Hand-over note, visit to an event-hire company

They run photo corners at weddings and fairs, and half the guests never walk over. They want a booth that goes to the guests: a roaming photo booth robot, steered by an operator with a wireless joystick. It should look like a friendly figure with head, shoulders and arms, and draw a crowd with light and sound. The arms need not move. The head aims the camera.

- 120 a year, built to order. Making cost up to €4,500 with bought units, and €20,000 for all tooling.
- Carries a 32 inch portrait touchscreen (712 x 426 mm, M6 mounting holes at 200 x 100 mm), their printer (196 x 203 x 194 mm on 4 mm feet, 5.9 kg, 102 x 152 mm prints), and camera with lamp, up to 1 kg, on a 38 mm dovetail plate.
- Lens 1.5 to 1.7 m high, aiming at least 40° to each side and 12° up and down.
- Five hours on a charge, with 30 prints an hour. 24 V for the drive, like their other machines.
- Drives through 600 mm gaps between tables. At most 700 mm long. Stands upright in a van with 1.9 m inside. At most 75 kg ready to work.
- 0.7 m/s, 1:12 ramps, door strips of 8 mm. Stays put on a ramp without power. Can be pushed on level floor after a breakdown.
- A stop button halts it within 0.5 m; the booth stays on. It must not drive while charging.
- Guests lean on things. With the base held: 150 N on the screen, 120 N on an arm, 100 N on the head, 50 N on any door. Standing free: a 10° slope, and 100 N on the head without falling.
- Indoors, dry, dusty floors.

We are a general machine and sheet-metal shop with welding and painting. Moulders, foundries, formers, printing bureaus, rubber, spring and circuit-board suppliers are all within a day's drive.

---

**A tall figure in a 600 mm gap**

The gap sets everything low down. An operator steering by sight needs some 30 mm a side, so the skirt is about Ø533 at its widest. Inside it the widest track that still passes the hem is 410 mm. On that stands a figure with its lens at 1.6 m and a screen hung out in front. I budget 60 kg with equipment, but my tally of parts comes nearer 66 kg, so I size the running gear for 66. I estimate the centre of mass at 490 mm high and 25 mm ahead of the axle. Battery, power station and printer therefore sit low or toward the back, and prints leave at the back.

A 10° slope asks 66 × 9.81 × 0.49 × sin 10° = 55 N m. I estimate that overturning takes 93 N m the worst way, so it does not tip there. A 100 N push on the head, 1.45 m up, asks 145 N m, and that tips it over. Ballast would have to bring the robot to roughly 66 × 145 / 93 = 103 kg, far over the 75 kg limit, and a wider base does not pass the tables. Outriggers must therefore reach past the hem and fold in only between tables, bearing at least 145 / (66 × 9.81) = 0.224 m from the centre of mass plus what rocking takes. How they fold and lock has to be worked out. They, and the stronger brakes, tilt clutch, inlet contacts and drop sensors asked for below, are not in the model yet, and all hold up its release.

Two driven wheels on the middle line turn it on the spot. Geared motors lying inboard would run into the battery: only 57 mm is free between it and the wheel carriers. So each wheel is a 6.5 inch, 24 V hub motor. Six 50 mm castors on a Ø388 circle carry the edges. If the driven wheels were bolted rigidly, the foot of a 1:12 ramp would lift them about 8 mm off the floor. They slide instead on Ø12 rods with 8.5 mm of travel each way. Two springs a wheel, 3.3 N/mm × 19.5 mm = 64 N each, plus the wheel's own weight put about 163 N on each tyre, half the robot's weight.

The ramp asks 66 × 9.81 / 12 = 54 N, and about 13 N more for rolling. The motors give 2 × 4 N m / 0.0825 m = 97 N rated. At a friction of 0.6 the tyres grip with 196 N. Spring-applied brakes of 3 N m give 73 N, enough to hold the ramp, and on level floor stop it from 0.8 m/s in 0.8² / (2 × 73 / 66) = 0.29 m. Two printed skids, 5 mm off the floor between the front castors, catch a forward lean and lift the nose over door strips.

**Bones and load paths**

A 4 mm steel base plate carries everything. Over it, on rods and spacers, lies a 3 mm aluminium deck, and on that a welded frame of 20 x 20 x 1.5 steel tube with two 40 x 20 x 1.5 masts up to the neck. The 100 N on the head bends the masts' roots with 79 N m. Shared by two tubes of 1,150 mm³ each, that is 34 MPa, even if nothing tied their tops. Bolted aluminium profile would do the same with more joints to work loose. Printer shelf, electronics panel and neck bridge bolt to it through 9 mm slots, because welding moves things.

The screen hangs on four studs that drop 14 mm into hooks, and a knob locks it. A 150 N push at its lower edge puts about 150 × 636 / 100 / 2 = 480 N on each lower stud, or 8 MPa under a 12 mm sleeve in the 5 mm bracket.

**A head that guests will grab**

A servo straight under the head would take every shove on its own shaft. Instead a hollow spindle turns in two 25 x 42 x 9 bearings, 91 mm apart. The 100 N push loads the upper one with about 300 N, which is little for its size. The servo stands beside the spindle and drives it by a 1:1 toothed belt. That leaves a 17.2 mm bore, 15 mm inside its liner, for the head's leads, and with ±45° of travel they can twist, so no slip ring is needed. Turning about 4 kg at a radius of 0.12 m up to 45°/s in 0.2 s takes some 0.23 N m, against 1.5 N m rated. A friction clutch slips at about 2 N m, so a guest who twists the head does not strip gears. One sweep from stop to stop then sets it right.

For tilt, roughly 3 kg some 170 mm above the axis asks 1.3 N m at 15°. The servo is rated at 3 N m. A tension spring balances the head so that it stays put without power. A flanged bearing each side carries the weight, and the servo passes on torque only. But a 100 N push on the face at ear height asks 100 × 0.108 = 11 N m, past the servo's 6 N m, so tilt needs a slipping clutch too.

**Large skins without large moulds**

The skirt is some 860 mm tall. Injection moulds for its halves alone would swallow the €20,000. Hand-laid glass fibre has cheap tools but too many hours at 120 a year. I vacuum-form ABS, 2 to 3 mm thick, over simple tools. That asks for draft, no undercuts and a split down the middle. Openings are routed and drilled afterwards. The halves of skirt, arms and head are butted and bonded over printed strips, then filled and painted. The chest's right half is screwed to its strips instead.

Small shaped pieces (waist, collars, crown, hinges, strips) are sintered PA12, which needs no tools. Brackets and trays are laser-cut aluminium, most of them bent. Turned and milled metal is kept for the chassis, the neck and the head's cradle.

**Power, and getting in through the back**

Screen, PC and printer average 152 W. Five hours of that is 760 Wh, more than the whole 480 Wh drive pack. A bought 1,000 Wh power station gives about 810 Wh, or 5.3 hours, and brings its own inverter and charger. It also keeps the booth alive when the drive is stopped.

One rear hatch, 600 mm tall, serves the equipment inside the skirt. The printer stands on a shelf, the power station on the battery's lid, and the battery lifts out through the deck. Electronics sit on one panel facing the hatch, each unscrewed from that side. Both charging inlets lie behind the hatch, which cannot shut on a cord, and a door switch in the relay's coil circuit blocks the drive. Two printed guards inside the hatch reach to 10 mm from the power station's inlet and 15 mm from the service panel with the battery's, so it does not shut on a plug either, unless it is leant on. The stop button opens that circuit and, by a second contact, the motor driver's stop input. The screen's leads leave through a gripping gland. Motor leads run through the axles.

Assembly goes upward: base, deck, frame, wiring and equipment, then the finished skirt lowered over them, chest bracket, neck, chest, arms, head, camera and screen.

**Against the brief**

- Gap of 600 mm: met, about 535 mm wide. Length: met, about 610 mm. Van: met, 1,701 mm with the head tilted fully up.
- 75 kg: met on my tally of 66 kg, over my own 60 kg budget. That leaves 9 kg for the outriggers and the other changes; to be weighed.
- Screen, printer and dovetail: met. Camera and lamp weigh about 0.8 kg. The full 1 kg adds only 0.2 × 9.81 × 0.29 × sin 15° = 0.15 N m to the tilt.
- Lens: met, 1.59 to 1.66 m through the tilt. Aim: met, ±45° and ±15°.
- Speed: met, 0.8 m/s. Ramp: met by calculation for driving and holding. At its foot the skids clear it by about half a millimetre, so that is to be tested.
- Door strips: to be tested. I estimate 175 N for a 10 mm sill, close to the tyres' grip and within the motors' peak of 2 × 10 / 0.0825 = 242 N. If they slip, the skids need flatter toes.
- Five hours: 5.3 on the booth side by estimate. The 24 V pack allows 0.9 × 480 / 5 = 86 W on average, as the drive stops at a tenth. Both to be tested.
- Stop: met on level floor, 0.29 m by calculation, which leaves 0.21 m, or 0.26 s, for relay and brakes to act. Missed down a 1:12 ramp at full speed: 73 - 54 = 19 N is left, and it takes about 1.1 m, so until the brakes have 6 N m each, the operator must choose a slow joystick setting there, still to be programmed. It keeps the robot to 0.4 m/s, which takes 0.4² × 66 / (2 × 19) = 0.28 m. The stronger brakes' 145 N would pitch it with 145 × 0.49 = 71 N m, so without outriggers it leans until the driven tyres keep about 170 N and slip: 0.6 × 170 - 54 = 48 N then stops it in about 0.44 m, with under 0.1 s left for that delay. That is to be tested, and whether such brakes fit in the hubs is to be checked. The booth stays on. A braked stop can rock the robot slightly.
- Pushing after a breakdown: met. A switch behind the hatch blocks the drive and frees the brakes through the wheel driver, which fails if that driver is broken or the pack fully flat. So a 24 V, 1 Ah release pack comes in the box: with the printer lifted out, the motors' two plugs are drawn from the driver and put into it. The coils take 2 × 6 = 12 W, so it lasts two hours. It must be kept charged. There is no handle.
- No driving on charge: not shown for a hatch that is leant on. Someone could lead the cord in under the hem, but a plug stands out 25 mm or more, so the guards meet it at least 25 - 15 = 10 mm before the hatch shuts. The door switch has 3 mm of travel and stays open. But a 50 N lean bends the hatch's free corner by 50 × 0.3 = 15 mm, which may close it, so each inlet needs its own contact in the relay's circuit.
- Base held: screen studs and masts are comfortable for 150 N and 100 N; the tilt servo misses 100 N on the face until it has its clutch; brackets, yoke, shells, arm and hatch are to be tested. The hatch's free corner gives about 0.3 mm a newton.
- 10° slope: not falling is met by calculation, though on its springs it rocks a few degrees. Staying put is missed: facing up or down, it asks 66 × 9.81 × sin 10° = 112 N of the brakes, which give 73 N, so there it rolls away until the brakes are stronger. Facing down it needs the outriggers too: without them it leans forward on its springs, which leaves about 130 N on the driven tyres and 0.6 × 130 = 78 N of grip.
- 100 N on the free-standing head: missed. It falls at about 64 N without outriggers, so the operator stays near. Between tables, with them folded, that remains, and the buyer has yet to be asked about it.
- Dust: sealed bearings in driven wheels and neck; to be tested.
- Light and sound: eyes, ears, face and screen edge light up, and there is a 10 W speaker; their pull on a crowd is to be tried.
- Cost: not costed; quotes must be held against €4,500 apiece and €20,000 for tooling before release. Formed shells, tool-free prints and bought drive and power units serve it.

Four sonars watch front and back, but there is no bumper or cliff sensor. It relies on the operator at stairs, so drop sensors must open the relay's circuit; their reach, beyond the 0.29 m of a stop, and their width have to be worked out. A bumper at the hem would touch only after the screen and the skirt's widest part, so the controller must be programmed to slow the robot to 0.2 m/s when the sonars see someone within 1 m. At 0.5 m/s² that takes (0.8² - 0.2²) / (2 × 0.5) = 0.6 m, and the screen stands 75 mm ahead of them; how well they see guests is to be tested.

design.py (build123d, millimetres) builds the pieces and their assembly, and ends with product, the parts list, where each made piece names the folder of its shop programs. Its other words: bodies: what moves as one, the first standing still; joins: how the copies of a body hold; joints: a tree, each at 0 in the pose drawn; stops: copies that meet at the end of a range; couples: gears, screws, belts and cables; rolls: how it runs on the floor; springs: their two ends; cables: drawn only; order: each copy with the way it comes from, and how far; show: about six seconds of the product at work; along: threaded on before the wire is fixed; yearly: how many are made in a year; spec: the ratings, loads, sizes and flows of such a product; drives: what moves each axis; tools: tool points with their payload. Part 1 of 6:

FILE: design.py
"""Roaming photo booth robot. It faces -x; its left side is -y; z is the axis of skirt and neck."""

import math
from functools import cache

from build123d import *


UP = (Align.CENTER, Align.CENTER, Align.MIN)
DOWN = (Align.CENTER, Align.CENTER, Align.MAX)
CUT = Mode.SUBTRACT
SIDES = (-1, 1)  # left, right
CLEAR = {3: 3.4, 4: 4.5, 5: 5.5, 6: 6.6}  # clearance holes by thread
PITCH = {3: 0.5, 4: 0.7, 5: 0.8, 6: 1}
CLINCH = {4: (5.4, 7.9, 2), 5: (6.4, 8.7, 2), 6: (8.7, 11, 4)}  # shank and its hole, body, height
INSERT_LENGTH = {3: 5, 4: 6, 5: 8}
BOND = 0.15  # glue line
SEAM = BOND / 2  # formed halves end this far short of the middle
STANDOFF_D = {3: 4.2}
RIVET_NUT = {5: (7, 10, 1, 12, 5.5), 6: (9, 13, 1.5, 14, 6.5)}  # body and its hole, head, head's height, length, thread
WASHER, MAGNET, TIE, DOWEL = {3: (7, 3.2, 0.5), 5: (10, 5.3, 1)}, (6, 3), (4.8, 1.3), (3, 10)
LARGE_WASHER, HEAVY_WASHER = {6: (18, 6.4, 1.6), 10: (30, 10.5, 2.5)}, {4: (12, 4.3, 1.6), 5: (15, 5.3, 2), 6: (17, 6.4, 3)}

# ---- Skirt and hatch
SKIRT_WALL, CHEST_WALL = 2.8, 3
HEM_Z, WAIST_Z = 30, 892
SKIRT_ROWS = [(232, 10), (249, 30), (260, 54), (266, 98), (266, 160), (263, 225), (254, 312), (240, 412), (223, 512), (198, 640), (177, 720), (153, 788), (131, 842), (109, 892), (102, 907)]  # radius, height
HATCH_BOTTOM, HATCH_TOP = 118, 718
HATCH_EDGE = (169, 84)  # x of its side edges at the bottom and at the top
HATCH_CORNERS = (22, 62)
HATCH_SLANT = (HATCH_EDGE[1] - HATCH_EDGE[0]) / (HATCH_TOP - HATCH_BOTTOM)
HATCH_GAP = 1.5
FRAME_EDGE, FRAME_DEPTH, FRAME_WALL, FRAME_BEND, FRAME_DRAFT = 11, 20, 2, 3, 3  # a formed frame is bonded round the hatch, this far from its edge, and makes a stiff box with it
CHANNEL_OUTER, CHANNEL_CORNERS = 22, (14, 42)  # the outer wall of its channel: distance from the hatch's edge, and corners
CHANNEL_INNER, FRAME_LIP = ((149, 177, 32), (154, 300, 1150), (115, 659, 32)), 14  # its inner wall: y, height and radius of the corners; the window lies this far inside it
REBATE, KEEPER_Y, SILL_Y, STOP_STRIP_Z = (13, 8, 6), (-70, 50), (-170, 50), (140, 480)  # the hatch shuts on three strips: bonded width, lap and thickness, and their ends
PRINT_SLOT, PRINT_Z = (170, 15), 520  # for 102 x 152 prints
VENT, VENT_STEP, VENT_COUNT, FAN_Z = (64, 6), 12, 6, 330
HINGES = ((230, 62), (470, 67.5))  # height and angle from the back of each hidden pivot
HINGE_DEPTH, HINGE_NECK, HINGE_WIDTH, HINGE_FORK = 13, (41, 53), 24, 40
HINGE_PIN, HINGE_BORE, E_CLIP = (5, 45), 5.3, (9, 4, 0.7)
HINGE_PAD, HINGE_BLOCK, HINGE_INSET, HINGE_SCREWS, HINGE_HOLE = (64, 22, 6), (60, 18), 31, 44, 6  # the arms are screwed to blocks in the frame, in holes with the play that sets the gap
HINGE_LIP = (120, 0.8, 1.3)  # length, thickness, and how far under the outside it ends; it sets the hinges off the edge of the opening
PRINT_CHUTE = ((2, 30), (-3.5, 6), (0, 13))  # height over the slot and gap at its mouth, throat and end; the throat holds a print by its tail
LOCK_Z, LOCK_D, LOCK_FLATS, LOCK_LENGTH, LOCK_GRIP, LOCK_CAM = (682, 158), 19, 16, 30, 30.2, 50  # a quarter-turn cam lock at the top and one at the bottom
LOCK_DOUBLER = (26, 36)  # it fills the frame's channel; a double-D hole keeps the lock from turning
DOOR_SWITCH, DOOR_SWITCH_ANGLE, DOOR_SWITCH_TRAVEL = (8, 12, 26), -24, 3  # barrel, its boss in the sill, and the depth of its back
HARNESS_Z, HARNESS_CLIPS, HARNESS_CLIP = 200, (-155, -128, -101, -74), (14, 10, 8)  # they hold the front sonars' leads to the skirt's wall
PLUG_GUARDS = (10, 15)  # they end so far from the power station's back and from the service panel; a plug stands out 25 or more, and keeps the hatch from shutting
STOP_Z, STOP_D = 830, 16
STOP_DOUBLER = (44, 7)  # size, and depth of its flat face; it carries a blow on the button across the seam
SONAR_D = 22
SONARS = ((228, 172), (228, -172), (92, 9), (92, -9))  # height, angle
GLAND_Z, GLAND_ANGLE, GLAND_D = 838, -163, 42  # where the screen's leads leave the skirt; their plugs pass the hole
GLAND, GLAND_SCREWS, GLAND_DEPTH, GLAND_BORE = (70, 48, 12), 56, 14, 38  # a split frame closes round the leads and grips them
GLAND_LEADS = {"mains": (-7, -5, 6), "video": (-4, 8, 5), "touch": (7, 7, 4), "speaker": (3, -10, 3), "edge light": (10, -2, 3)}  # place and size
SEAM_STRIP, SEAM_STRIP_Z = (36, 5), (42, 300, 640, 882)  # three lengths back the front seam from hem to waist
FOOT_ANGLES, FOOT_R, FOOT_HALF, FOOT_HEIGHT, FOOT_HOLE = [s * a for s in SIDES for a in (36, 62, 118, 168)], 222, 13, 28, 9  # blocks that tie the skirt to the base, in holes with 2 of play each way

# ---- Chest and waist; a row: height, front, half its width, crease, half width, rear corner, back, half its width
CHEST_ROWS = [
    (890, -112, 45, -56, 111, 50, 109, 48),
    (945, -127, 54, -80, 116, 53, 110, 52),
    (988, -140, 62, -93, 119, 56, 110, 56),
    (1030, -133, 66, -84, 123, 58, 111, 60),
    (1095, -115, 70, -70, 126, 62, 114, 66),
    (1170, -95, 72, -63, 126, 62, 115, 70),
    (1200, -85, 66, -58, 124, 56, 101, 64),
    (1226, -71, 48, -45, 100, 43, 77, 46),
    (1252, -49, 22, -22, 51, 22, 49, 22),
    (1262, -40, 18, -18, 36, 18, 39, 18),
]
CHEST_RIDGE = (0.075, 0.025)  # front and back rise to the seam, as draft for the forming tool
CHEST_HEM = [(-160, 974), (-20, 910), (30, 910), (130, 956)]  # its lower edge, seen from the side
CHEST_TOP = 1252
CHEST_SIDE = 126
CHEST_STRIP_Y, CHEST_STRIP_T, CHEST_STRIP_Z = (-16, 20), 3, ((990, 1238), (968, 1238))  # front and back; they are bonded to the left half
CHEST_SCREW_Y, CHEST_SCREW_Z = 12, ((1006, 1220), (986, 1086, 1186))  # the right half is screwed to them
SHOULDER_FACES, SHOULDER_PAD = (121.5, 128), (30, 56, 2)  # the chest is clamped between rubber pads
WAIST_ROWS = [(109, WAIST_Z), (106.5, 906), (105, 985)]  # radius, height
PRINT_WALL = 2.5
BACKING = (20, 4)  # the strip that is bonded behind the seams of arms and head

# ---- Arms, drawn in their own plane about the upper arm's axis
ARM_X, ARM_Y = -6, 174
ARM_TOE = 12  # the forearms turn in
ARM_TOP = 1100
ARM_OUTLINE = [(-45, 1130), (-41, 922), (-186, 832), (-163, 758), (44, 862), (46, 1130)]
ARM_CORNERS = (22, 30, 30, 42)  # crook, two at the wrist, elbow
ARM_HALF, ARM_EDGE, ARM_DRAFT, ARM_WALL = 36, 27, 2, 2.5
CAP_Y = 150
CAP_ROWS = [(1070, 51, 65, 4.2), (1079, 56, 68, 4.2), (1110, 60, 70, 3.8), (1150, 61, 70, 3.6), (1178, 59, 67, 3.4), (1198, 48, 56, 3), (1208, 30, 38, 2.6), (1211, 7, 9, 2.2)]  # height, half depth, half width, fullness
CAP_BEAD = [(1075, 52.5, 65, 4.2), (1081, 58, 70, 4.2), (1087, 56, 67.5, 4.2)]  # round its lower lip
SHOULDER_BOLT_Z, SHOULDER_HALF, SHOULDER_PLATE, CAP_SCREW_Z = (1114, 1146), 32, 7.5, 1124

# ---- Head, drawn upright about its tilt axis
TILT_Z = 1345
TILT_POSE = 7
TILT_RANGE, TILT_STOP, PAN_RANGE, PAN_STOP = 15, 18, 45, 50
HEAD_ROWS = [(-108, 79, 0, 208, 2.1), (-88, 95, -13, 220, 2.25), (-60, 105, -20, 228, 2.35), (-17, 111, -21, 233, 2.45), (25, 108, -16, 230, 2.45), (60, 95, -2, 214, 2.4), (88, 72, 25, 186, 2.3), (105, 42, 62, 149, 2.15), (111, 20, 86, 126, 2), (113, 5, 101, 111, 2)]  # x, half width, bottom, top, fullness
FACE_X, VISOR_X, FACE_Z = -88, -104, 104  # where the light ring begins and ends, and the middle of the face
FACE_PLATE = (82, 106)  # half sizes
VISOR_SAG, VISOR_R, VISOR_OVAL, VISOR_WALL = 34, 111, (70, 121), 1.8  # round across, oval upward
CROWN_RISE, CROWN_SIZE, CROWN_Z = 8, (132, 84), 239
EAR_X, EAR_Z, EAR_D, EAR_CAP_D, EAR_FLOOR, EAR_TOP = -17, 108, 84, 58, 98, 114
EAR_BORE, EAR_CATCH_Z, EAR_TABS, EAR_TAB = 55.4, 7, (30, 150, 270), (1.8, 24, 0.5)  # thickness, arc and barb; a suction cup draws the cap off its LED board
FACE_MAGNETS = (126, 160)  # ring and visor pull off over the face plate's screws
EYE_Y, EYE_Z = 36, 122
HEAD_WALL = 2.5
CROWN_SPIGOT = 48
NECK_HOLE = (-3, 106)  # x and size; it is wider than the collar so that the head can nod
COWL_X, COWL_Z, COWL_LEAN, COWL_HOLE = 97, 170, 58, 12  # the head's air outlet
CROWN_HOLES = ((53, 16), (-49, 10))  # x and size, for the plugs of camera and fill light
LENS_Z, CAMERA_X, CAMERA_SIZE, LIGHT_D = 288, 10, (78, 80, 74), 110
LIGHT_FRONT, LENS_D = 97, 36  # the lens runs through the ring light in a black barrel, and ends ahead of it
LAMP_D, LAMP_HOLES, LAMP_BOSS, BOARD_T = 50, 22, 3, 1.6  # LED boards of eyes and ears

# ---- Neck
LOWER_COLLAR, UPPER_COLLAR = (100, 1252.5, 1287), (90, 1293, 1355)  # diameter, bottom, top
COLLAR_BALL = (-3.5, 52)  # x and radius of the ball that fills the head's opening, so that no finger enters as it nods
COLLAR_SLANT = 5
BRIDGE_T, BRIDGE_Z, BRIDGE_HALF, BRIDGE_LEG, BRIDGE_FOOT = 6, 1183, 40, 68, 1098  # z of its top face
HOUSING_D, HOUSING_FLANGE, HOUSING_PILOT, HOUSING_TOP, HOUSING_BORE = 56, (78, 6), (48, 2), 1283, 38
PAN_BEARING = (25, 42, 9)  # 6905-2RS
NECK_CAP_D, NECK_CAP_T, STOP_PIN_R, STOP_PIN, STOP_SLOT_DEPTH = 82, 12, 34.5, (7, 16), 8
BELT_TEETH, PULLEY_TEETH, BELT_PITCH, BELT_Z = 80, 40, 3, 1139
BELT_CENTRES = (BELT_TEETH - PULLEY_TEETH) * BELT_PITCH / 2
PULLEY_HALF, PULLEY_FLANGE, PULLEY_HUB = 6.4, (42, 1.2), 7.6  # half the width over its flanges, and the length of its hub
SPINDLE_BORE, SPINDLE_END, SPINDLE_FOOT, SPINDLE_SHOULDER, SPINDLE_FLANGE = 17.2, 22, BELT_Z - PULLEY_HALF - PULLEY_HUB, 29, (60, 7)
SPINDLE_FLATS, SPINDLE_FLAT = (135, 225), 10.4  # for the pulley's set screws: angles, and distance from the axis
LINER_D, LINER_WALL, LINER_Z = 17, 1, (SPINDLE_FOOT - 1, 1309)
CIRCLIPS = {25: (23.9, 1.3, 1.2, 29.6), 10: (9.6, 1.1, 1, 13.2)}  # DIN 471, by shaft: root and width of the groove, thickness, outside
YOKE_Z, YOKE_D, YOKE_T, UPRIGHT_T = 1304, 80, 4, 6
SERVO_SEAT_Y, PIVOT_SEAT_Y = -11.5, 26  # the -y face of the servo's upright, and the inner faces of the two that carry the bearings
SERVO_FOOT, PIVOT_FOOT, SERVO_KEY_HOLE = (39, 27), (28, 14), 7.5  # each milled foot has two screws and two dowels, this far apart
CHEEK_Y, CHEEK_T, HORN_D, HORN_T, HORN_R = 38, 4, 30, 4, 11
TILT_BEARING = (15, 24, 5, 26, 1.1)  # F6802-2RS, with its flange; one each side, so that the servo takes torque only
PAN_SPLINE_END, TILT_SPLINE_END = 15.4, 21.6  # over the servos' seats
SPLINE_TEETH, SPLINE_TOOTH, SOCKET_PLAY, SOCKET_DEPTHS = 25, 0.25, 0.07, (6, 8)  # the depth of a tooth; a socket is broached and drilled this deep
PAN_PRESS, TILT_PRESS = 0.02, 0.01  # N7 and M7 seats in aluminium
TILT_STOP_Z, TILT_SLEEVE = 42, (10, 5.3, 10)
CRADLE_TOP, CRADLE_BAR = 220, (44, 12)
STAY_AT, STAY_D, ANCHOR_AT = (0, 185), 8, (6, 68)  # the balance spring's ends: x and height over the tilt axis
BALANCE = (1.2, 12, 60, 0.5, 7)  # its wire, diameter, free length, N/mm and initial tension; with it the head stays put when the power is off
SHOE, SHOE_Z, DOVETAIL = (56, 54, 15), 235, (38, 6)  # a quick-release clamp for the 38 mm dovetail, sunk in the crown
SHOE_FLOOR, SHOE_SLOT = SHOE_Z + SHOE[2] - DOVETAIL[1], ((-1, 0), (4, 5), (4, DOVETAIL[1]))
JAW_Y, JAW_GAP, SAFETY_PIN, PLATE_PAD = 17, 0.6, (-11, 4, 1.5), 1  # the pin's x, size and height; it keeps a slack plate from sliding out
PLATE_HEIGHT = LENS_Z - CAMERA_SIZE[2] / 2 - SHOE_FLOOR
PAN_SERVO = dict(length=40.4, width=20, ears=54.5, ear=2.5, holes=(49.5, 10), hole=4.4, up=10, down=26.7, axis=10.1, spline=5.9)
TILT_SERVO = dict(length=65, width=30, ears=83, ear=4, holes=(75, 17.8), hole=4.5, up=14, down=32, axis=16, spline=8)
CARRIAGE, CARRIAGE_SCREWS, CARRIAGE_POCKET, BELT_TAKE_UP = (90, 30, 26), 77, (43, 24, 8), 2  # it carries the pan servo, and slides this far each way to tension the belt
BELT_FITTING = 14  # without servo and screws the carriage goes this much nearer to the spindle, and the belt passes over the flanges
CARRIAGE_TOP, SHAFT_BEARING, SHAFT_SEAT = BRIDGE_Z - BRIDGE_T, (10, 22, 6), (18, 2)  # two 6900-2RS take the belt's pull; bore and thickness of the shoulder under them
SHAFT_BEARING_Z, SHAFT_SHOULDER, CARRIAGE_LEAD = CARRIAGE_TOP - CARRIAGE[2] + SHAFT_SEAT[1], 13, (22.3, 11)  # the seat's mouth is wider, and leads them in
CLUTCH_FACE = (28, 10.5, 1.5)  # the servo's pulley runs loose on its shaft, and is pressed against this friction washer; it slips at 2 N m
CLUTCH_DISC, CLUTCH_DISCS, CLUTCH_FREE, CLUTCH_FITTED = (20, 10.2, 0.8), 5, 6.75, 5.4  # DIN 2093 B 20, stacked by turns; at half their travel they give 550 N
SHAFT_FOOT, SHAFT_TOP = SPINDLE_FOOT - LARGE_WASHER[10][2] - CLUTCH_FITTED, CARRIAGE_TOP + PAN_SERVO["ear"] - PAN_SPLINE_END + 3.5

# ---- Screen and speaker; the screen's frame has x back from the glass and z up along it
SCREEN_AT, SCREEN_LEAN = (-247, 0, 923), 15
SCREEN_SIZE, SCREEN_CORNER, SCREEN_ACTIVE = (24, 426, 712), 14, (393, 698)
SCREEN_BOX = (50, 185, -155, 150)  # its electronics housing: depth, half width, bottom, top
SCREEN_PLUGS = {"Mains plug": (-72, 30, 20), "Video plug": (-40, 21, 11), "Touch plug": (-16, 16, 14)}  # y, width, thickness; they lie inboard of the speaker
PLUG_X, PLUG_NOSE, PLUG_DROP, PLUG_TAIL, SPEAKER_PLUG = 37, 12, 30, 64, (76, -165, 9, 16)  # angled plugs; the speaker's: x, y, size, height
PLUG_GRIP = 0.04
CASE_SCREWS = (396, 650)
VESA = (100, 200)  # VESA 200 x 100, M6, in the middle of the housing; the monitor stands on its short side
BRACKET_T, BRACKET_X, BRACKET_HALF, BRACKET_Z = 4, 77, 117, (128, 322)
SCREEN_BRACKET_T, BRACKET_PLAY = 5, 0.4  # the chest bracket goes over the masts with this play a side; its screws spring them out
SLEEVE_D, SLEEVE_LENGTH = 12, 14
CHEST_WEB_X, CHEST_BOLTS = BRACKET_X + SLEEVE_LENGTH, (88, 146, 282)  # inside the chest
HANG_X, HANG_Z, KNOB_Z, HOOK_X = 52, (186, 286), 256, 28
HANGER_WEB, HANGER_WINDOW, HANGER_X = 112, (150, 126), (40, 72, 84)  # half the height of its web; the front of its blades, and their back low down and high up
STUD_LENGTH, HOOK_DROP, HANGER_PLAY = 8, 14, 2  # the hanger's four studs drop into the bracket's hooks; the knob draws it to the left flange and locks it
SPEAKER_X, SPEAKER_Y, SPEAKER_Z, SPEAKER_TRAY_T, SPEAKER_NECK = (29, 127), (-204, -94), (-312, -195), 3, 56

# ---- Running gear
PLATE_R, PLATE_Z, PLATE_T = 238, 70, 4
PLATE_TOP = PLATE_Z + PLATE_T
WHEEL_D, WHEEL_W, TRACK, RIM_D, AXLE_D, AXLE_FLAT = 165, 48, 410, 124, 16, 6  # the widest track that the hem passes
CASTOR_R, CASTOR_ANGLES = 194, (180, -130, 130, -50, 50, 0)  # they swivel just inside the hem; one stands under the screen, and one under the hatch
CASTOR_HOLES, CASTOR_TRAIL, CASTOR_D = 48, 23, 50
SKID_ANGLES, SKID_ARC, SKID_GAP, SKID_WALL = (-155, 155), 19, 5, 4  # two skids between the front castors catch a lean, and their toes lift the nose onto a sill of up to 10
SKID_ROWS = [(186, PLATE_Z), (PLATE_R, PLATE_Z), (PLATE_R, 26), (246, 18), (246, 11), (234, SKID_GAP), (222, SKID_GAP), (210, 11), (186, 58)]  # radius, height
SKID_SCREW_R, SKID_SCREW_ANGLE = 226, 5
ROD_X, ROD_Y, ROD_D, ROD_SPIGOT, ROD_THREAD = 38, TRACK / 2 - 48, 12, (9, 2.5), 18  # each end stands in a reamed hole
CARRIER, CARRIER_Z, BUSH, BUSH_FLOOR = (106, 30, 32), WHEEL_D / 2 + AXLE_FLAT, (21, 57), 3  # LM12LUU
AXLE_CAP, AXLE_SCREWS, STOP_RING_T = (46, 28, 20), (30, 15), 6
AXLE_SLOT = (AXLE_D + 0.1, AXLE_D / 2 + AXLE_FLAT - 0.5)  # shallower than the axle, so that the cap squeezes it
DROOP = BUMP = CARRIER_Z - PLATE_TOP - STOP_RING_T  # a wheel moves 8.5 each way to its rubber stops; the foot and the crest of a 1:12 ramp take 8
SPRING_OD, SPRING_WIRE, SPRING_FREE, SPRING_COILS, SEAT_FLANGE = 27, 2.5, 76, 8, (28, 3)  # 64 N each as it stands, 36 N at full droop; the tyres carry half the weight
DECK_R, DECK_Z, DECK_T, SPACER_D = 195, 180, 3, 16
DECK_TOP = DECK_Z + DECK_T
SPRING_LENGTH = DECK_Z - SEAT_FLANGE[1] - CARRIER_Z - CARRIER[2]
SEAT_LENGTH = DECK_Z - CARRIER_Z - BUSH_FLOOR - BUSH[1] - BUMP - STOP_RING_T
SPACER_X, MID_SPACERS = 58, 218
LOOM_X, LOOM_Y, LOOM_D = -124, 80, 40
BATTERY_X, BATTERY, STRAP, STRAP_SLOT, PAD_T, TRAY_T = 31, (190, 170, 92), (25, 1.5), (31, 4), 2, 2
BATTERY_PLUGS, BATTERY_HANDLE = {"load": 64, "charge": 36}, (46, 110, 6)  # the y of its sockets; both they and its folding handle are on top
BAY, LID_TOP, LID_PAD, LID_PADS = (198, 178), DECK_TOP + TRAY_T, (24, 110, 15), 124  # the battery lifts out through the deck; two foam pads under the lid are squeezed by 2, and hold it down
LID_PLAY, LID_LIPS, LID_LENGTHS, LID_SLOT_Z = (1, 2), (16, 20), (100, 244), DECK_TOP + 11  # the power station stands between the lid's end lips and side lips
PANEL_X, PANEL_HALF, PANEL_TOP, PANEL_FOOT, PANEL_SCREWS = 184, 90, 176, 28, (-80, -46, 46, 80)
PANEL_Y, PANEL_Z = (68, 36, 4, -48), (148, 110)  # its columns and rows
FUSE_BLOCK, FUSE_TERMINALS = (50, 46, 20), (44, 26, 8)  # its fuses face the hatch, and its terminals pass through the panel
PANEL_FITTINGS = {  # thread, head, its height, depth
    "Main switch": (22, 28, 10, 24), "Main fuse": (15, 18, 10, 32), "Charge socket": (16, 19, 5, 14), "Charge fuse": (15, 18, 10, 32), "Freewheel switch": (19, 22, 3, 24), "Skirt socket": (20, 24, 5, 14)}
SWITCH_HOLE, SWITCH_KEY = 22.3, (3.2, 24.1)  # with the key notch of IEC 60947-5-1
FREEWHEEL_TRAVEL = 2.5

# ---- Frame and equipment
TUBE, TUBE_WALL, POST_X, POST_Y, FOOT_T = 20, 1.5, 80, 132, 4
FRAME_TOP, TRAY_RAIL_Z, RAIL_HOLES = 670, 420, 90
MAST, MAST_Y, MAST_CAP, MAST_CAP_HOLES, MAST_BOLT_Z = (40, 20), 50, (78, 26, 6), 60, (1060, 1120)
MAST_TOP = BRIDGE_Z - BRIDGE_T - MAST_CAP[2]
BOARD_PANEL_T, BOARD_PANEL_Z, BOARD_PANEL_BOLT_Z = 1.5, (196, 585), (240, 550)
BOARD_PANEL_X, BOARD_PANEL_HALF = -163.5, 118  # all units on it face the hatch, and are screwed on from that side; none has a fuse to change in service
FRAME_SLOT = 9  # what is screwed to the welded frame has slots of this length
LUG_T, LUG_END, LOOM_TIE_Z, BUNDLE_R = 0.8, (17.8, 0, 2.5), 890, 7.5
BUNDLE_Y = BUNDLE_R + MAST[1] / 2 - MAST_Y  # the head's leads are tied to the left mast
STATION_X, STATION, PRINTER_X, PRINTER, UNIT_FEET = 48, (284, 220, 215), 48, (196, 203, 194), 4
PRINTER_TRAY_T, PRINTER_TRAY_X, PRINTER_TRAY_HALF, PRINTER_TRAY_WIDTH = 3, (-62, 146), 112, 2 * POST_Y + 18
PRINTER_TRAY_Z, PRINTER_MOUTH_Z = TRAY_RAIL_Z + TUBE / 2 + RIVET_NUT[5][2] + PRINTER_TRAY_T, PRINT_Z + PRINT_CHUTE[0][0]
CONTROLLER, CONTROLLER_HOLES, STANDOFF_LENGTH = (130, 90), (120, 80), 10
CONTROLLER_PLUGS = {
    "tilt servo": (46, 35), "pan servo": (28, 35), "fill light": (11, 35), "speaker": (-2, 35), "stop button": (-15, 35), "PC": (-30, 35), "receiver": (-46, 35), "servo supply": (53, 17),
    "relay": (49, -35), "driver": (35, -35), "interlock": (20, -35), "sonars": (-14, -35), "fan": (-47, -35), "supply": (-54, -16)}
LAMP_PLUGS = 4  # in and out, on the back of each LED board, this far from its middle
FAN, FAN_HOLES, FAN_STAND = (80, 25), 71.5, 16
# bought modules with a screw in each ear: length, width, height
MODULES = {"Relay": (60, 44, 34), "Light fuse block": (66, 46, 20), "Mini PC": (116, 112, 42), "Radio receiver": (46, 26, 15),
           "Light controller": (56, 34, 20), "Light converter": (58, 42, 22), "Servo converter": (58, 42, 22)}
EAR, EAR_T = 7, 2  # from a module's end to its screw
DRIVER, DRIVER_HOLES = (88, 124, 31), (48, 140)


# ---- Places
def at(x, y, z, toward=(0, 0, 1), x_dir=None):
    """A place whose z points toward; for a screw that is the side of its head."""
    return Plane(origin=(x, y, z), x_dir=x_dir, z_dir=toward).location


def grid(place, dx, dy):
    return [place * Pos(i * dx / 2, j * dy / 2) for i in SIDES[: 1 + bool(dx)] for j in SIDES[: 1 + bool(dy)]]


def ring(z, radius, angles):
    return [Rot(0, 0, a) * Pos(radius, 0, z) for a in angles]


def under(places, depth):
    return [p * Pos(0, 0, -depth) for p in places]


def behind(places, depth):
    """For the nut of a screw: so much deeper, and facing the other way."""
    return [p * Rot(180, 0, 0) for p in under(places, depth)]


def within(frame, places):
    return [frame * p for p in places]


# ---- Features that many pieces share; each works on the part that is being built
def block(x, y, z, mode=Mode.ADD):
    with Locations([(sum(x) / 2, sum(y) / 2, sum(z) / 2)]):
        Box(*(abs(b - a) for a, b in (x, y, z)), mode=mode)


def bosses(places, d, depth, mode=Mode.ADD):
    with Locations(*places):
        Cylinder(d / 2, depth, align=DOWN, mode=mode)


def bores(places, d, depth):
    bosses(places, d, depth, CUT)


def tapped(places, d, depth):
    """Blind threads, with the core hole three pitches deeper."""
    bores(places, d, depth)
    bores(places, d - PITCH[d], depth + 3 * PITCH[d])


def insert_holes(places, d):
    bores(places, d + 1, INSERT_LENGTH[d] + 3)


def turned(profile):
    """The half section of a round piece, from (radius, z) corners."""
    return Face(Wire.make_polygon([(r, 0, z) for r, z in profile]))


def bend_radius(t):
    return t * (1 if t < 3 else 1.25 if t < 6 else 1.5)


def folded(points, t):
    """The section of a bent sheet along its middle line, with square bends."""
    points = [Vector(p) for p in points]
    ways = [(b - a).normalized() for a, b in zip(points, points[1:])]
    normals = [Vector(0, 0, 1).cross(w) for w in ways]
    shifts = [normals[0], *(a + b for a, b in zip(normals, normals[1:])), normals[-1]]
    with BuildSketch() as section:
        add(Face(Wire.make_polygon([p - s * t / 2 for p, s in zip(points, shifts)] + [p + s * t / 2 for p, s in zip(points, shifts)][::-1])))
        for corner, shift, a, b in zip(points[1:], shifts[1:], ways, ways[1:]):
            for side in SIDES:
                fillet(section.vertices().sort_by_distance(corner + shift * side * t / 2)[0], bend_radius(t) + (0 if side * a.cross(b).Z > 0 else t))
    return section.sketch


def strap_slots(xs, half, z):
    with BuildSketch(Plane.XY.offset(z)) as slots:
        with Locations(*[(x, s * (half + STRAP[1] / 2)) for x in xs for s in SIDES]):
            SlotOverall(*STRAP_SLOT)
    extrude(slots.sketch, 10, both=True, mode=CUT)


def frame_slots(screws, d, depth):
    """They run across the robot, and take up what the welded frame is off."""
    with BuildSketch(*[Plane(p.position, (0, 1, 0), Plane(p).z_dir) for p in screws]) as slots:
        SlotOverall(FRAME_SLOT, CLEAR[d])
    extrude(slots.sketch, -depth, mode=CUT)


# ---- Sculpted bodies
def between(rows, count):
    """Rows at even steps, on curves that pass through the given ones without overshooting."""
    steps = [math.hypot(b[0] - a[0], max(abs(v - u) for u, v in zip(a[1:], b[1:]))) for a, b in zip(rows, rows[1:])]
    rates = [[(v - u) / h for u, v in zip(a, b)] for a, b, h in zip(rows, rows[1:], steps)]
    slopes = [rates[0], *([2 * p * q / (p + q) if p * q > 0 else 0 for p, q in zip(a, b)] for a, b in zip(rates, rates[1:])), rates[-1]]
    out = []
    for i in range(count):
        s, k = i * sum(steps) / (count - 1), 0
        while k < len(steps) - 1 and s > steps[k]:
            s, k = s - steps[k], k + 1
        t, h = s / steps[k], steps[k]
        out.append([(1 + 2 * t) * (1 - t) ** 2 * a + t * (1 - t) ** 2 * h * p + t * t * (3 - 2 * t) * b + t * t * (t - 1) * h * q for a, b, p, q in zip(rows[k], rows[k + 1], slopes[k], slopes[k + 1])])
    return out


def oval(a, b, fullness, count=24):
    """Points round an oval of half sizes a and b, from its +b end; fullness 2 is an ellipse."""
    turns = [2 * math.pi * k / count for k in range(count)]
    reach = [(abs(math.sin(t)) ** fullness + abs(math.cos(t)) ** fullness) ** (-1 / fullness) for t in turns]
    return [(-a * r * math.sin(t), b * r * math.cos(t)) for t, r in zip(turns, reach)]


def sculpted(rings, axis, inset):
    """The smooth solid through rings of points that run anticlockwise about axis, moved in by inset."""
    wires = []
    for k, ring in enumerate(rings):
        before, after = rings[max(k - 1, 0)], rings[min(k + 1, len(rings) - 1)]
        points = [p - (ring[(i + 1) % len(ring)] - ring[i - 1]).cross(after[i] - before[i]).normalized() * inset for i, p in enumerate(ring)]
        if k in (0, len(rings) - 1):  # flat ends
            level = sum(p.dot(axis) for p in points) / len(points)
            points = [p + axis * (level - p.dot(axis)) for p in points]
        wires.append(Wire([Edge.make_spline(points, periodic=True, parameters=list(range(len(points) + 1)))]))
    return Solid.make_loft(wires)


@cache
def skirt_line(inset=0):
    """The skirt's side as a curve in the XY plane: radius along x, height along y."""
    outside = Edge.make_spline([Vector(r, z) for r, z in SKIRT_ROWS])
    return Edge.make_spline([outside.position_at(k / 48) + Vector(0, 0, 1).cross(outside.tangent_at(k / 48)) * inset for k in range(49)])


def on_skirt(z, azimuth=0, inset=0):
    """A plane on the skirt at that height and angle from the back: its z points out, its x upward."""
    line, low, high = skirt_line(inset), 0, 1
    for _ in range(24):
        middle = (low + high) / 2
        low, high = (middle, high) if line.position_at(middle).Y < z else (low, middle)
    p, t = line.position_at(low), line.tangent_at(low)
    return Plane(Rot(0, 0, azimuth) * Plane((p.X, 0, z), (t.X, 0, t.Y), (t.Y, 0, -t.X)).location)


@cache
def skirt_body(inset=0):
    line = skirt_line(inset)
    side = Wire([line, *Wire.make_polygon([line @ 1, (0, (line @ 1).Y), (0, (line @ 0).Y), line @ 0], close=False).edges()])
    return Solid.revolve(Plane.YZ * Face(side), 360, Axis.Z)


@cache
def hatch_outline(gap=0):
    """The hatch seen from the side, grown by gap: x and height."""
    corners = [(hatch_edge(z) - gap * math.hypot(1, HATCH_SLANT), z) for z in (HATCH_BOTTOM - gap, HATCH_TOP + gap)]
    with BuildSketch() as outline:
        Polygon(*((300, z) for _, z in corners), *corners[::-1], align=None)
        for corner, radius in zip(corners, HATCH_CORNERS):
            fillet(outline.vertices().sort_by_distance((*corner, 0))[0], radius + gap)
    return outline.sketch


def hatch_edge(z):
    return HATCH_EDGE[0] + HATCH_SLANT * (z - HATCH_BOTTOM)


@cache
def frame_outline(inset=0):
    """The inner wall of the hatch's frame seen from behind, shrunk by inset: y and height."""
    with BuildSketch() as outline:
        Polygon(*((s * y, z) for s in SIDES for y, z, _ in CHANNEL_INNER[::s]), align=None)
        offset(amount=-inset, kind=Kind.INTERSECTION)
        for s in SIDES:
            for y, z, radius in CHANNEL_INNER:
                fillet(outline.vertices().sort_by_distance((s * y, z, 0))[0], radius - inset)
    return outline.sketch


@cache
def frame_body(t):
    """What lies behind the frame's face toward the hatch (0), or behind its other face; its walls slope to draw off the tool."""
    rise, outer = math.tan(math.radians(FRAME_DRAFT)), CHANNEL_OUTER - t
    corners = [(hatch_edge(z) + outer, z) for z in (HATCH_BOTTOM + outer, HATCH_TOP - outer)]
    with BuildPart() as channel:
        with BuildSketch(Plane.XZ) as side:
            Polygon(*((300, z + s * rise * (300 - x)) for s, (x, z) in zip(SIDES, corners)), *corners[::-1], align=None)
            for corner, radius in zip(corners, CHANNEL_CORNERS):
                fillet(side.vertices().sort_by_distance((*corner, 0))[0], radius + t)
        extrude(amount=300, both=True)
        add(skirt_body(FRAME_DEPTH - FRAME_WALL + t), mode=CUT)
        extrude(Plane.YZ.offset(130) * frame_outline(t), 171, dir=(1, 0, 0), taper=FRAME_DRAFT, mode=CUT)
    with BuildPart() as body:
        add(skirt_body(SKIRT_WALL + BOND + t))
        add(channel.part, mode=CUT)
        fillet(body.faces().filter_by(GeomType.REVOLUTION).sort_by(SortBy.AREA)[0].edges(), FRAME_BEND + t)
        _, inside, outside = body.faces().filter_by(GeomType.REVOLUTION).sort_by(SortBy.AREA)
        fillet([*inside.edges(), *outside.inner_wires()[0].edges()], FRAME_BEND + FRAME_WALL - t)
    return body.part


def hinge_seat(z):
    """Where an arm's pad lies on the frame's channel: its z points in, and its x along the hinge."""
    face = on_skirt(z, math.degrees(math.acos((hatch_edge(z) + HINGE_INSET) / on_skirt(z, inset=FRAME_DEPTH).origin.X)), FRAME_DEPTH)
    return at(*face.origin, -face.z_dir, HINGE_AXIS - face.z_dir * face.z_dir.dot(HINGE_AXIS))


@cache
def chest_body(inset=0):
    rings, (rise, fall) = [], CHEST_RIDGE
    for z, front, front_half, crease, half, rear, back, back_half in between(CHEST_ROWS, 34):
        right = [Vector(back - fall * back_half, back_half, z), Vector(rear, half, z), Vector(crease, half, z), Vector(front + fall * front_half, front_half, z)]
        ring = [Vector(back + rise * back_half, 0, z), *right, Vector(front - rise * front_half, 0, z), *(Vector(p.X, -p.Y, z) for p in right[::-1])]
        for share in (0.2, 0.25):  # the creases are softened twice
            ring = [p + (q - p) * f for p, q in zip(ring, ring[1:] + ring[:1]) for f in (share, 1 - share)]
        rings.append(ring)
    return sculpted(rings, Vector(0, 0, 1), inset)


def on_chest(z, k):
    """A place on the chest's front (0) or back (1), just right of the seam; its z points out."""
    rows, way = between(CHEST_ROWS, 120), SIDES[k]
    low, high = next(pair for pair in zip(rows, rows[1:]) if pair[1][0] > z)
    a, b = (Vector(row[1 + 5 * k] + way * (CHEST_RIDGE[0] * row[2 + 5 * k] - sum(CHEST_RIDGE) * (CHEST_SCREW_Y + 1)), CHEST_SCREW_Y, row[0]) for row in (low, high))
    return at(*(a + (b - a) * (z - a.Z) / (b.Z - a.Z)), Vector(-way * 0.08, 1, 0).cross(b - a) * way)


@cache
def arm_body(inset=0):
    """Half an arm, on the -y side of its plane; it runs on a little past that plane and past its top."""
    with BuildPart() as arm:
        with BuildSketch(Plane.XZ.offset(-5)) as outline:
            Polygon(*ARM_OUTLINE, align=None)
            for corner, radius in zip(ARM_OUTLINE[1:5], ARM_CORNERS):
                fillet(outline.vertices().sort_by_distance((*corner, 0))[0], radius)
            if inset:
                offset(amount=-inset, kind=Kind.INTERSECTION)
        extrude(amount=ARM_HALF + 5 - inset, taper=ARM_DRAFT)
        fillet(arm.faces().sort_by(Axis.Y)[0].edges().sort_by(Axis.Z)[:-1], ARM_EDGE - inset)
    return arm.part


def cap_loft(rows, inset=0):
    return sculpted([[Vector(ARM_X + x, y - CAP_Y, z) for x, y in oval(a, b, n)] for z, a, b, n in rows], Vector(0, 0, 1), inset)


@cache
def cap_body(inset=0):
    return cap_loft(between(CAP_ROWS, 18), inset)


@cache
def head_body(inset=0):
    rings = [[Vector(x, -y, (top + bottom) / 2 - z) for y, z in oval(half, (top - bottom) / 2, n)] for x, half, bottom, top, n in between(HEAD_ROWS, 22)]
    return sculpted(rings, Vector(1, 0, 0), inset)


@cache
def visor_body(inset=0):
    """A barrel about an upright axis behind the face."""
    deep, high = (v - inset for v in VISOR_OVAL)
    core = VISOR_R - VISOR_OVAL[0]
    with BuildPart() as barrel:
        with BuildSketch(Plane.XZ):
            with Locations((core, 0)):
                Ellipse(deep, high)
            Rectangle(core, 2 * high, align=(Align.MIN, Align.CENTER))
            Rectangle(VISOR_R + 1, 2 * high - 4, align=(Align.MIN, Align.CENTER), mode=Mode.INTERSECT)
        revolve(axis=Axis.Z)
    return barrel.part.moved(Location((VISOR_X - VISOR_SAG + VISOR_R, 0, FACE_Z)))


# ---- Frames of the sub-assemblies
HERE = Location()
HEAD = Location((0, 0, TILT_Z), (0, -TILT_POSE, 0))
SCREEN = Location(SCREEN_AT, (0, SCREEN_LEAN, 0))
ARMS = [Location((ARM_X, s * ARM_Y, 0), (0, 0, s * ARM_TOE)) for s in SIDES]
STOP, FAN_WALL = on_skirt(STOP_Z, inset=-0.2).location, on_skirt(FAN_Z).location
LOCKS = [on_skirt(z).location * Rot(0, 0, turn) for z, turn in zip(LOCK_Z, (0, 180))]  # x toward the keeper
DOOR_SWITCH_AT = on_skirt(HATCH_BOTTOM + 3, DOOR_SWITCH_ANGLE, SKIRT_WALL).location
GLAND_AT = on_skirt(GLAND_Z, GLAND_ANGLE).location
PIVOTS = [on_skirt(z, angle, HINGE_DEPTH) for z, angle in HINGES]
HINGE_AXIS = (PIVOTS[1].origin - PIVOTS[0].origin).normalized()
HINGE_FRAMES = [Plane(p.origin, p.z_dir - HINGE_AXIS * p.z_dir.dot(HINGE_AXIS), HINGE_AXIS).location for p in PIVOTS]  # x out, the hatch at -y
HINGE_SEATS = [hinge_seat(z + 4) for z, _ in HINGES]
PAN_SERVO_AT = at(BELT_CENTRES, 0, CARRIAGE_TOP + PAN_SERVO["ear"], (0, 0, -1), (0, 1, 0))
SHAFT_AT = Pos(BELT_CENTRES, 0, 0)
CARRIAGE_AT = Location((BELT_CENTRES, PAN_SERVO["axis"] - PAN_SERVO["length"] / 2, CARRIAGE_TOP), (0, 0, 90))  # the middle of its top
CARRIAGE_BORE = CARRIAGE_AT.inverse() * SHAFT_AT * Pos(0, 0, CARRIAGE_TOP)
TILT_SERVO_AT = at(0, SERVO_SEAT_Y, TILT_Z, (0, -1, 0), (0, 0, -1))
PIVOT_AT = at(0, PIVOT_SEAT_Y + UPRIGHT_T, TILT_Z, (0, 1, 0), (1, 0, 0))
EARS = [at(EAR_X, s * EAR_FLOOR, EAR_Z, (0, s, 0), (1, 0, 0)) for s in SIDES]
EYES = [at(FACE_X - PRINT_WALL, s * EYE_Y, EYE_Z, (-1, 0, 0), (0, 0, 1)) for s in SIDES]
COWL = Location((COWL_X, 0, COWL_Z), (0, COWL_LEAN, 0))
SPEAKER_FACE = at(sum(SPEAKER_X) / 2, SPEAKER_Y[0], sum(SPEAKER_Z) / 2 + 6, (0, -1, 0), (1, 0, 0))
CONTROLLER_AT = at(BOARD_PANEL_X - BOARD_PANEL_T + STANDOFF_LENGTH, 46, 370, (1, 0, 0), (0, 1, 0))
SPRING_FOOT, SPRING_HEAD = Vector(ANCHOR_AT[0], 3, TILT_Z + ANCHOR_AT[1]), (HEAD * Pos(STAY_AT[0], 3, STAY_AT[1])).position
STATION_STRAPS, PRINTER_STRAPS = (STATION_X - 50, STATION_X + 50), (18, 78)
BATTERY_Z = PLATE_TOP + TRAY_T + PAD_T
BATTERY_AT = Pos(BATTERY_X, 0, BATTERY_Z)


def on_panel(y, z, x_dir=(0, 1, 0)):
    return at(BOARD_PANEL_X, y, z, (1, 0, 0), x_dir)


def on_service_panel(column, row, x_dir=(0, 0, 1)):
    return at(PANEL_X + TRAY_T, PANEL_Y[column], PANEL_Z[row], (1, 0, 0), x_dir)


def ear_holes(place, servo):
    return grid(place * Pos(servo["axis"] - servo["length"] / 2, 0, 0), *servo["holes"])


def feet(place, size):
    return grid(place, size[0] - 70, size[1] - 40)


def module_screws(*names):
    return [p for name in names for place in AT[name] for p in grid(place * Pos(0, 0, EAR_T), MODULES[name][0] + 2 * EAR, 0)]


# ---- Where the copies lie; holes are made from the same places
AT = {}
AT["Castor plate"] = AT["Castor fork"] = AT["Castor wheel"] = [Location(p.position, (0, 0, 180)) for p in ring(PLATE_Z, CASTOR_R, CASTOR_ANGLES)]
AT["Castor screw"] = behind([p for c in AT["Castor plate"] for p in grid(c, CASTOR_HOLES, CASTOR_HOLES)], 2)
AT["Castor nut"] = behind(AT["Castor screw"], 2 + PLATE_T)
AT["Skid"] = [Rot(0, 0, a) for a in SKID_ANGLES]
AT["Skid screw"] = ring(PLATE_TOP, SKID_SCREW_R, [a + s * SKID_SCREW_ANGLE for a in SKID_ANGLES for s in SIDES])
AT["Skid insert"] = under(AT["Skid screw"], PLATE_T)
AT["Hub motor stator"] = AT["Hub motor brake"] = AT["Hub motor rotor"] = AT["Tyre"] = [at(0, s * TRACK / 2, WHEEL_D / 2, (0, s, 0), (0, 0, 1)) for s in SIDES]
AT["Wheel carrier"] = [Pos(0, s * ROD_Y, CARRIER_Z) for s in SIDES]
AT["Axle cap"] = under(AT["Wheel carrier"], AXLE_CAP[2] + 0.5)
AT["Axle screw"] = behind([p for c in AT["Axle cap"] for p in grid(c, *AXLE_SCREWS)], 0)
AT["Guide rod"] = [Pos(i * ROD_X, s * ROD_Y, PLATE_TOP) for s in SIDES for i in SIDES]
AT["Stop ring"] = AT["Guide rod"] + under(AT["Guide rod"], PLATE_TOP - DECK_Z + SEAT_LENGTH + STOP_RING_T)
AT["Carrier bush"] = under(AT["Guide rod"], PLATE_TOP - CARRIER_Z - BUSH_FLOOR)
AT["Wheel spring"] = under(AT["Guide rod"], PLATE_TOP - CARRIER_Z - CARRIER[2])
AT["Spring seat"] = behind(AT["Guide rod"], PLATE_TOP - DECK_Z)
AT["Deck spacer"] = grid(Pos(0, 0, PLATE_TOP), 2 * SPACER_X, 2 * POST_Y) + grid(Pos(BATTERY_X, 0, PLATE_TOP), MID_SPACERS, 0)
AT["Rod washer"] = behind(AT["Guide rod"], PLATE_T)
AT["Pillar screw"] = under(AT["Rod washer"], -HEAVY_WASHER[6][2]) + behind(AT["Deck spacer"], PLATE_T)
AT["Deck screw"] = under(AT["Deck spacer"][4:], PLATE_TOP - LID_TOP)
AT["Frame screw"] = under(AT["Guide rod"] + AT["Deck spacer"][:4], PLATE_TOP - DECK_TOP - FOOT_T)
AT["Loom grommet"] = grid(Pos(LOOM_X, 0, DECK_TOP), 0, 2 * LOOM_Y)
AT["Skirt foot"] = [Rot(0, 0, a) for a in FOOT_ANGLES]
AT["Skirt washer"] = behind(ring(PLATE_Z, FOOT_R, FOOT_ANGLES), 0)
AT["Skirt screw"] = under(AT["Skirt washer"], -HEAVY_WASHER[5][2])
AT["Skirt insert"] = under(AT["Skirt washer"], PLATE_T)
AT["Lid pad"] = grid(Pos(BATTERY_X, 0, DECK_TOP - LID_PAD[2]), LID_PADS, 0)
AT["Battery tray screw"] = grid(Pos(BATTERY_X, 0, PLATE_TOP + TRAY_T), BATTERY[0] - 28, BATTERY[1] + 14)
AT["Service panel screw"] = behind([Pos(PANEL_X - PANEL_FOOT / 2, y, PLATE_Z) for y in PANEL_SCREWS], 0)
AT["Main switch"], AT["Main fuse"], AT["Charge socket"], AT["Charge fuse"] = ([on_service_panel(column, row)] for column in (0, 1) for row in (0, 1))
AT["Freewheel switch"], AT["Fuse block"] = [on_service_panel(2, 0)], [on_service_panel(3, 0, (0, 1, 0))]
AT["Skirt socket"] = [on_service_panel(3, 1)]
AT["Fuse block screw"] = grid(AT["Fuse block"][0] * Pos(0, 0, EAR_T), FUSE_BLOCK[0] + 2 * EAR, 0)
AT["Service panel nut"] = behind(AT["Service panel screw"], PLATE_T + TRAY_T) + behind(AT["Fuse block screw"], EAR_T + TRAY_T)

AT["Frame foot"] = [Location((0, s * POST_Y, DECK_TOP), (0, 0, 90 - s * 90)) for s in SIDES]
AT["Post"] = [p * Rot(0, 0, turn) for p, turn in zip(grid(HERE, 2 * POST_X, 2 * POST_Y), (90, 90, -90, -90))]
AT["Side rail"] = [Location((0, s * POST_Y, TRAY_RAIL_Z), (90, 0, 0)) for s in SIDES] + [Location((0, s * y, FRAME_TOP - TUBE / 2), (0, 0, 90 + s * 90)) for y in (POST_Y, MAST_Y) for s in SIDES]
AT["Cross rail"] = grid(Pos(0, 0, FRAME_TOP - TUBE / 2), 2 * POST_X, 0)
AT["Mast"] = [Location((0, s * MAST_Y, 0), (0, 0, 90 - s * 90)) for s in SIDES]
AT["Mast cap"] = under(AT["Mast"], -MAST_TOP)
RAIL_SIDE_HOLES = [at(s * RAIL_HOLES / 2, TUBE / 2, 0, (0, 1, 0)) for s in SIDES]
AT["Tray nut"] = [rail * p for rail in AT["Side rail"][:2] for p in RAIL_SIDE_HOLES]
AT["Tray screw"] = under(AT["Tray nut"], -RIVET_NUT[5][2] - PRINTER_TRAY_T)
POST_HOLES = [at(0, TUBE / 2, z, (0, 1, 0)) for z in BOARD_PANEL_BOLT_Z]
AT["Board panel nut"] = [post * p for post in AT["Post"][:2] for p in POST_HOLES]
AT["Board panel screw"] = under(AT["Board panel nut"], -RIVET_NUT[5][2] - BOARD_PANEL_T)
AT["Earth nut"] = [at(POST_X + TUBE / 2, -POST_Y, BOARD_PANEL_BOLT_Z[0], (1, 0, 0), (0, 0, 1))]
AT["Earth lug"] = under(AT["Earth nut"], -RIVET_NUT[5][2])
AT["Earth screw"] = under(AT["Earth lug"], -LUG_T)
AT["Wheel driver"], AT["Mini PC"], AT["Radio receiver"] = [on_panel(-64, 504)], [on_panel(52, 508, (0, 0, 1))], [on_panel(62, 215)]
AT["Light controller"] = [on_panel(y, 277, (0, 0, 1)) for y in (18, 56, 94)]
AT["Light fuse block"], AT["Light converter"], AT["Servo converter"], AT["Relay"] = ([on_panel(-66, z)] for z in (228, 282, 332, 386))
AT["Module screw"] = module_screws(*MODULES) + grid(AT["Wheel driver"][0] * Pos(0, 0, EAR_T), *DRIVER_HOLES)

AT["Module nut"] = behind(AT["Module screw"], EAR_T + BOARD_PANEL_T)
AT["Controller screw"] = grid(CONTROLLER_AT * Pos(0, 0, BOARD_T), *CONTROLLER_HOLES)
AT["Controller standoff"] = under(AT["Controller screw"], BOARD_T + STANDOFF_LENGTH)
AT["Station strap"] = [Pos(x, 0, 0) for x in STATION_STRAPS]
AT["Printer strap"] = [Pos(x, 0, PRINTER_TRAY_Z - PRINTER_TRAY_T) for x in PRINTER_STRAPS]

AT["Sonar"] = [on_skirt(z, angle).location for z, angle in SONARS]
AT["Gland insert"] = grid(GLAND_AT * Pos(0, 0, -GLAND_DEPTH) * Rot(180, 0, 0), GLAND_SCREWS, 0)
AT["Gland screw"] = under(AT["Gland insert"], -GLAND[2])
AT["Hinge pin"] = under(HINGE_FRAMES, -HINGE_FORK / 2)
AT["Hinge clip"] = under(AT["Hinge pin"], HINGE_FORK + 1)
AT["Hinge washer"] = [p for seat in HINGE_SEATS for p in grid(seat * Pos(0, 0, HINGE_PAD[2]), HINGE_SCREWS, 0)]
AT["Hinge insert"] = under(AT["Hinge washer"], HINGE_PAD[2] + FRAME_WALL + 2 * BOND)
AT["Hinge screw"] = under(AT["Hinge washer"], -HEAVY_WASHER[4][2])
AT["Lock barrel"] = AT["Lock plug"] = AT["Lock cam"] = LOCKS
AT["Lock nut"] = under(LOCKS, FRAME_DEPTH + 0.4)
AT["Harness clip"] = behind([on_skirt(HARNESS_Z, angle, SKIRT_WALL + BOND).location for angle in HARNESS_CLIPS], 0)
FAN_AT = FAN_WALL * Pos(0, 0, -FAN_STAND) * Rot(180, 0, 0)
AT["Fan screw"] = grid(FAN_AT * Pos(0, 0, FAN[1]), FAN_HOLES, FAN_HOLES)
AT["Fan insert"] = under(AT["Fan screw"], FAN[1])

MAST_HOLES = [at(0, MAST[1] / 2, z, (0, 1, 0)) for z in MAST_BOLT_Z]
AT["Mast nut"] = [mast * p for mast in AT["Mast"] for p in MAST_HOLES]
AT["Chest bracket screw"] = under(AT["Mast nut"], -RIVET_NUT[6][2] - BRACKET_PLAY - BRACKET_T)
AT["Screen bracket screw"] = [SCREEN * at(BRACKET_X - SCREEN_BRACKET_T, s * CHEST_BOLTS[0] / 2, z, (-1, 0, 0)) for s in SIDES for z in CHEST_BOLTS[1:]]
AT["Bracket sleeve"] = under(AT["Screen bracket screw"], SCREEN_BRACKET_T)
AT["Chest bracket nut"] = behind(AT["Bracket sleeve"], SLEEVE_LENGTH + BRACKET_T)
AT["Hanger stud"] = AT["Hanger screw"] = [SCREEN * at(HANG_X, s * (BRACKET_HALF - STUD_LENGTH) + HANGER_PLAY * (s > 0), z, (0, -s, 0)) for s in SIDES for z in HANG_Z]
AT["Hanger knob"] = [SCREEN * at(HANG_X, -BRACKET_HALF - BRACKET_T, KNOB_Z, (0, -1, 0))]
AT["Hanger nut"] = behind(AT["Hanger stud"], STUD_LENGTH + BRACKET_T)
AT["Screen bracket nut"] = behind(AT["Hanger knob"], BRACKET_T + SCREEN_BRACKET_T)
AT["Chest screw"] = [on_chest(z, k) for k in (0, 1) for z in CHEST_SCREW_Z[k]]
AT["Chest insert"] = under(AT["Chest screw"], CHEST_WALL + 0.5)
VESA_HOLES = grid(at(SCREEN_BOX[0], 0, 0, (1, 0, 0), (0, 0, 1)), *VESA[::-1])
AT["VESA screw"] = within(SCREEN, under(VESA_HOLES[:2], -BRACKET_T - SPEAKER_TRAY_T) + under(VESA_HOLES[2:], -BRACKET_T))  # the lower two hold the speaker's tray as well
AT["Speaker screw"] = grid(SCREEN * at(sum(SPEAKER_X) / 2, sum(SPEAKER_Y) / 2, SPEAKER_Z[0] - SPEAKER_TRAY_T, (0, 0, -1), (1, 0, 0)), 0, 60)

AT["Arm shell A"] = AT["Arm shell B"] = AT["Arm seam strip"] = ARMS
AT["Shoulder sleeve"] = AT["Shoulder washer"] = [at(ARM_X, s * (SHOULDER_FACES[1] + SHOULDER_PLATE), z, (0, s, 0)) for s in SIDES for z in SHOULDER_BOLT_Z]
AT["Shoulder screw"] = under(AT["Shoulder washer"], -LARGE_WASHER[6][2])
AT["Shoulder nut"] = behind(AT["Shoulder sleeve"], SLEEVE_LENGTH + BRIDGE_T)
AT["Shoulder pad"] = [at(ARM_X, s * y, sum(SHOULDER_BOLT_Z) / 2, (0, s * out, 0), (1, 0, 0)) for s in SIDES for y, out in zip(SHOULDER_FACES, (1, -1))]
AT["Cap screw"] = [at(ARM_X + SHOULDER_HALF + 4, s * CAP_Y, CAP_SCREW_Z, (1, 0, 0)) for s in SIDES]
AT["Cap insert"] = under(AT["Cap screw"], 4)

AT["Bridge screw"] = grid(Pos(0, 0, BRIDGE_Z), MAST_CAP_HOLES, 2 * MAST_Y)
AT["Housing screw"] = ring(BRIDGE_Z + HOUSING_FLANGE[1], 33.5, (45, 135, 225, 315))
AT["Pan bearing outer ring"] = AT["Pan bearing inner ring"] = [Pos(0, 0, BRIDGE_Z), Pos(0, 0, HOUSING_TOP - PAN_BEARING[2])]
AT["Neck cap screw"] = ring(HOUSING_TOP + NECK_CAP_T - 4, 24.5, (0, 120, 240))
AT["Lower collar screw"] = ring(HOUSING_TOP + NECK_CAP_T - 4, 34, (0, 100, 260))
AT["Lower collar insert"] = under(AT["Lower collar screw"], NECK_CAP_T - 4)
AT["Carriage washer"] = grid(CARRIAGE_AT * Pos(0, 0, BRIDGE_T), CARRIAGE_SCREWS, 0)
AT["Carriage screw"] = under(AT["Carriage washer"], -WASHER[5][2])
AT["Shaft bearing outer ring"] = AT["Shaft bearing inner ring"] = [SHAFT_AT * Pos(0, 0, SHAFT_BEARING_Z + k * SHAFT_BEARING[2]) for k in (0, 1)]
AT["Pan servo washer"] = behind(ear_holes(PAN_SERVO_AT, PAN_SERVO), 0)  # the play of its ears' holes lets the spline centre it
AT["Pan servo screw"] = under(AT["Pan servo washer"], -WASHER[3][2])
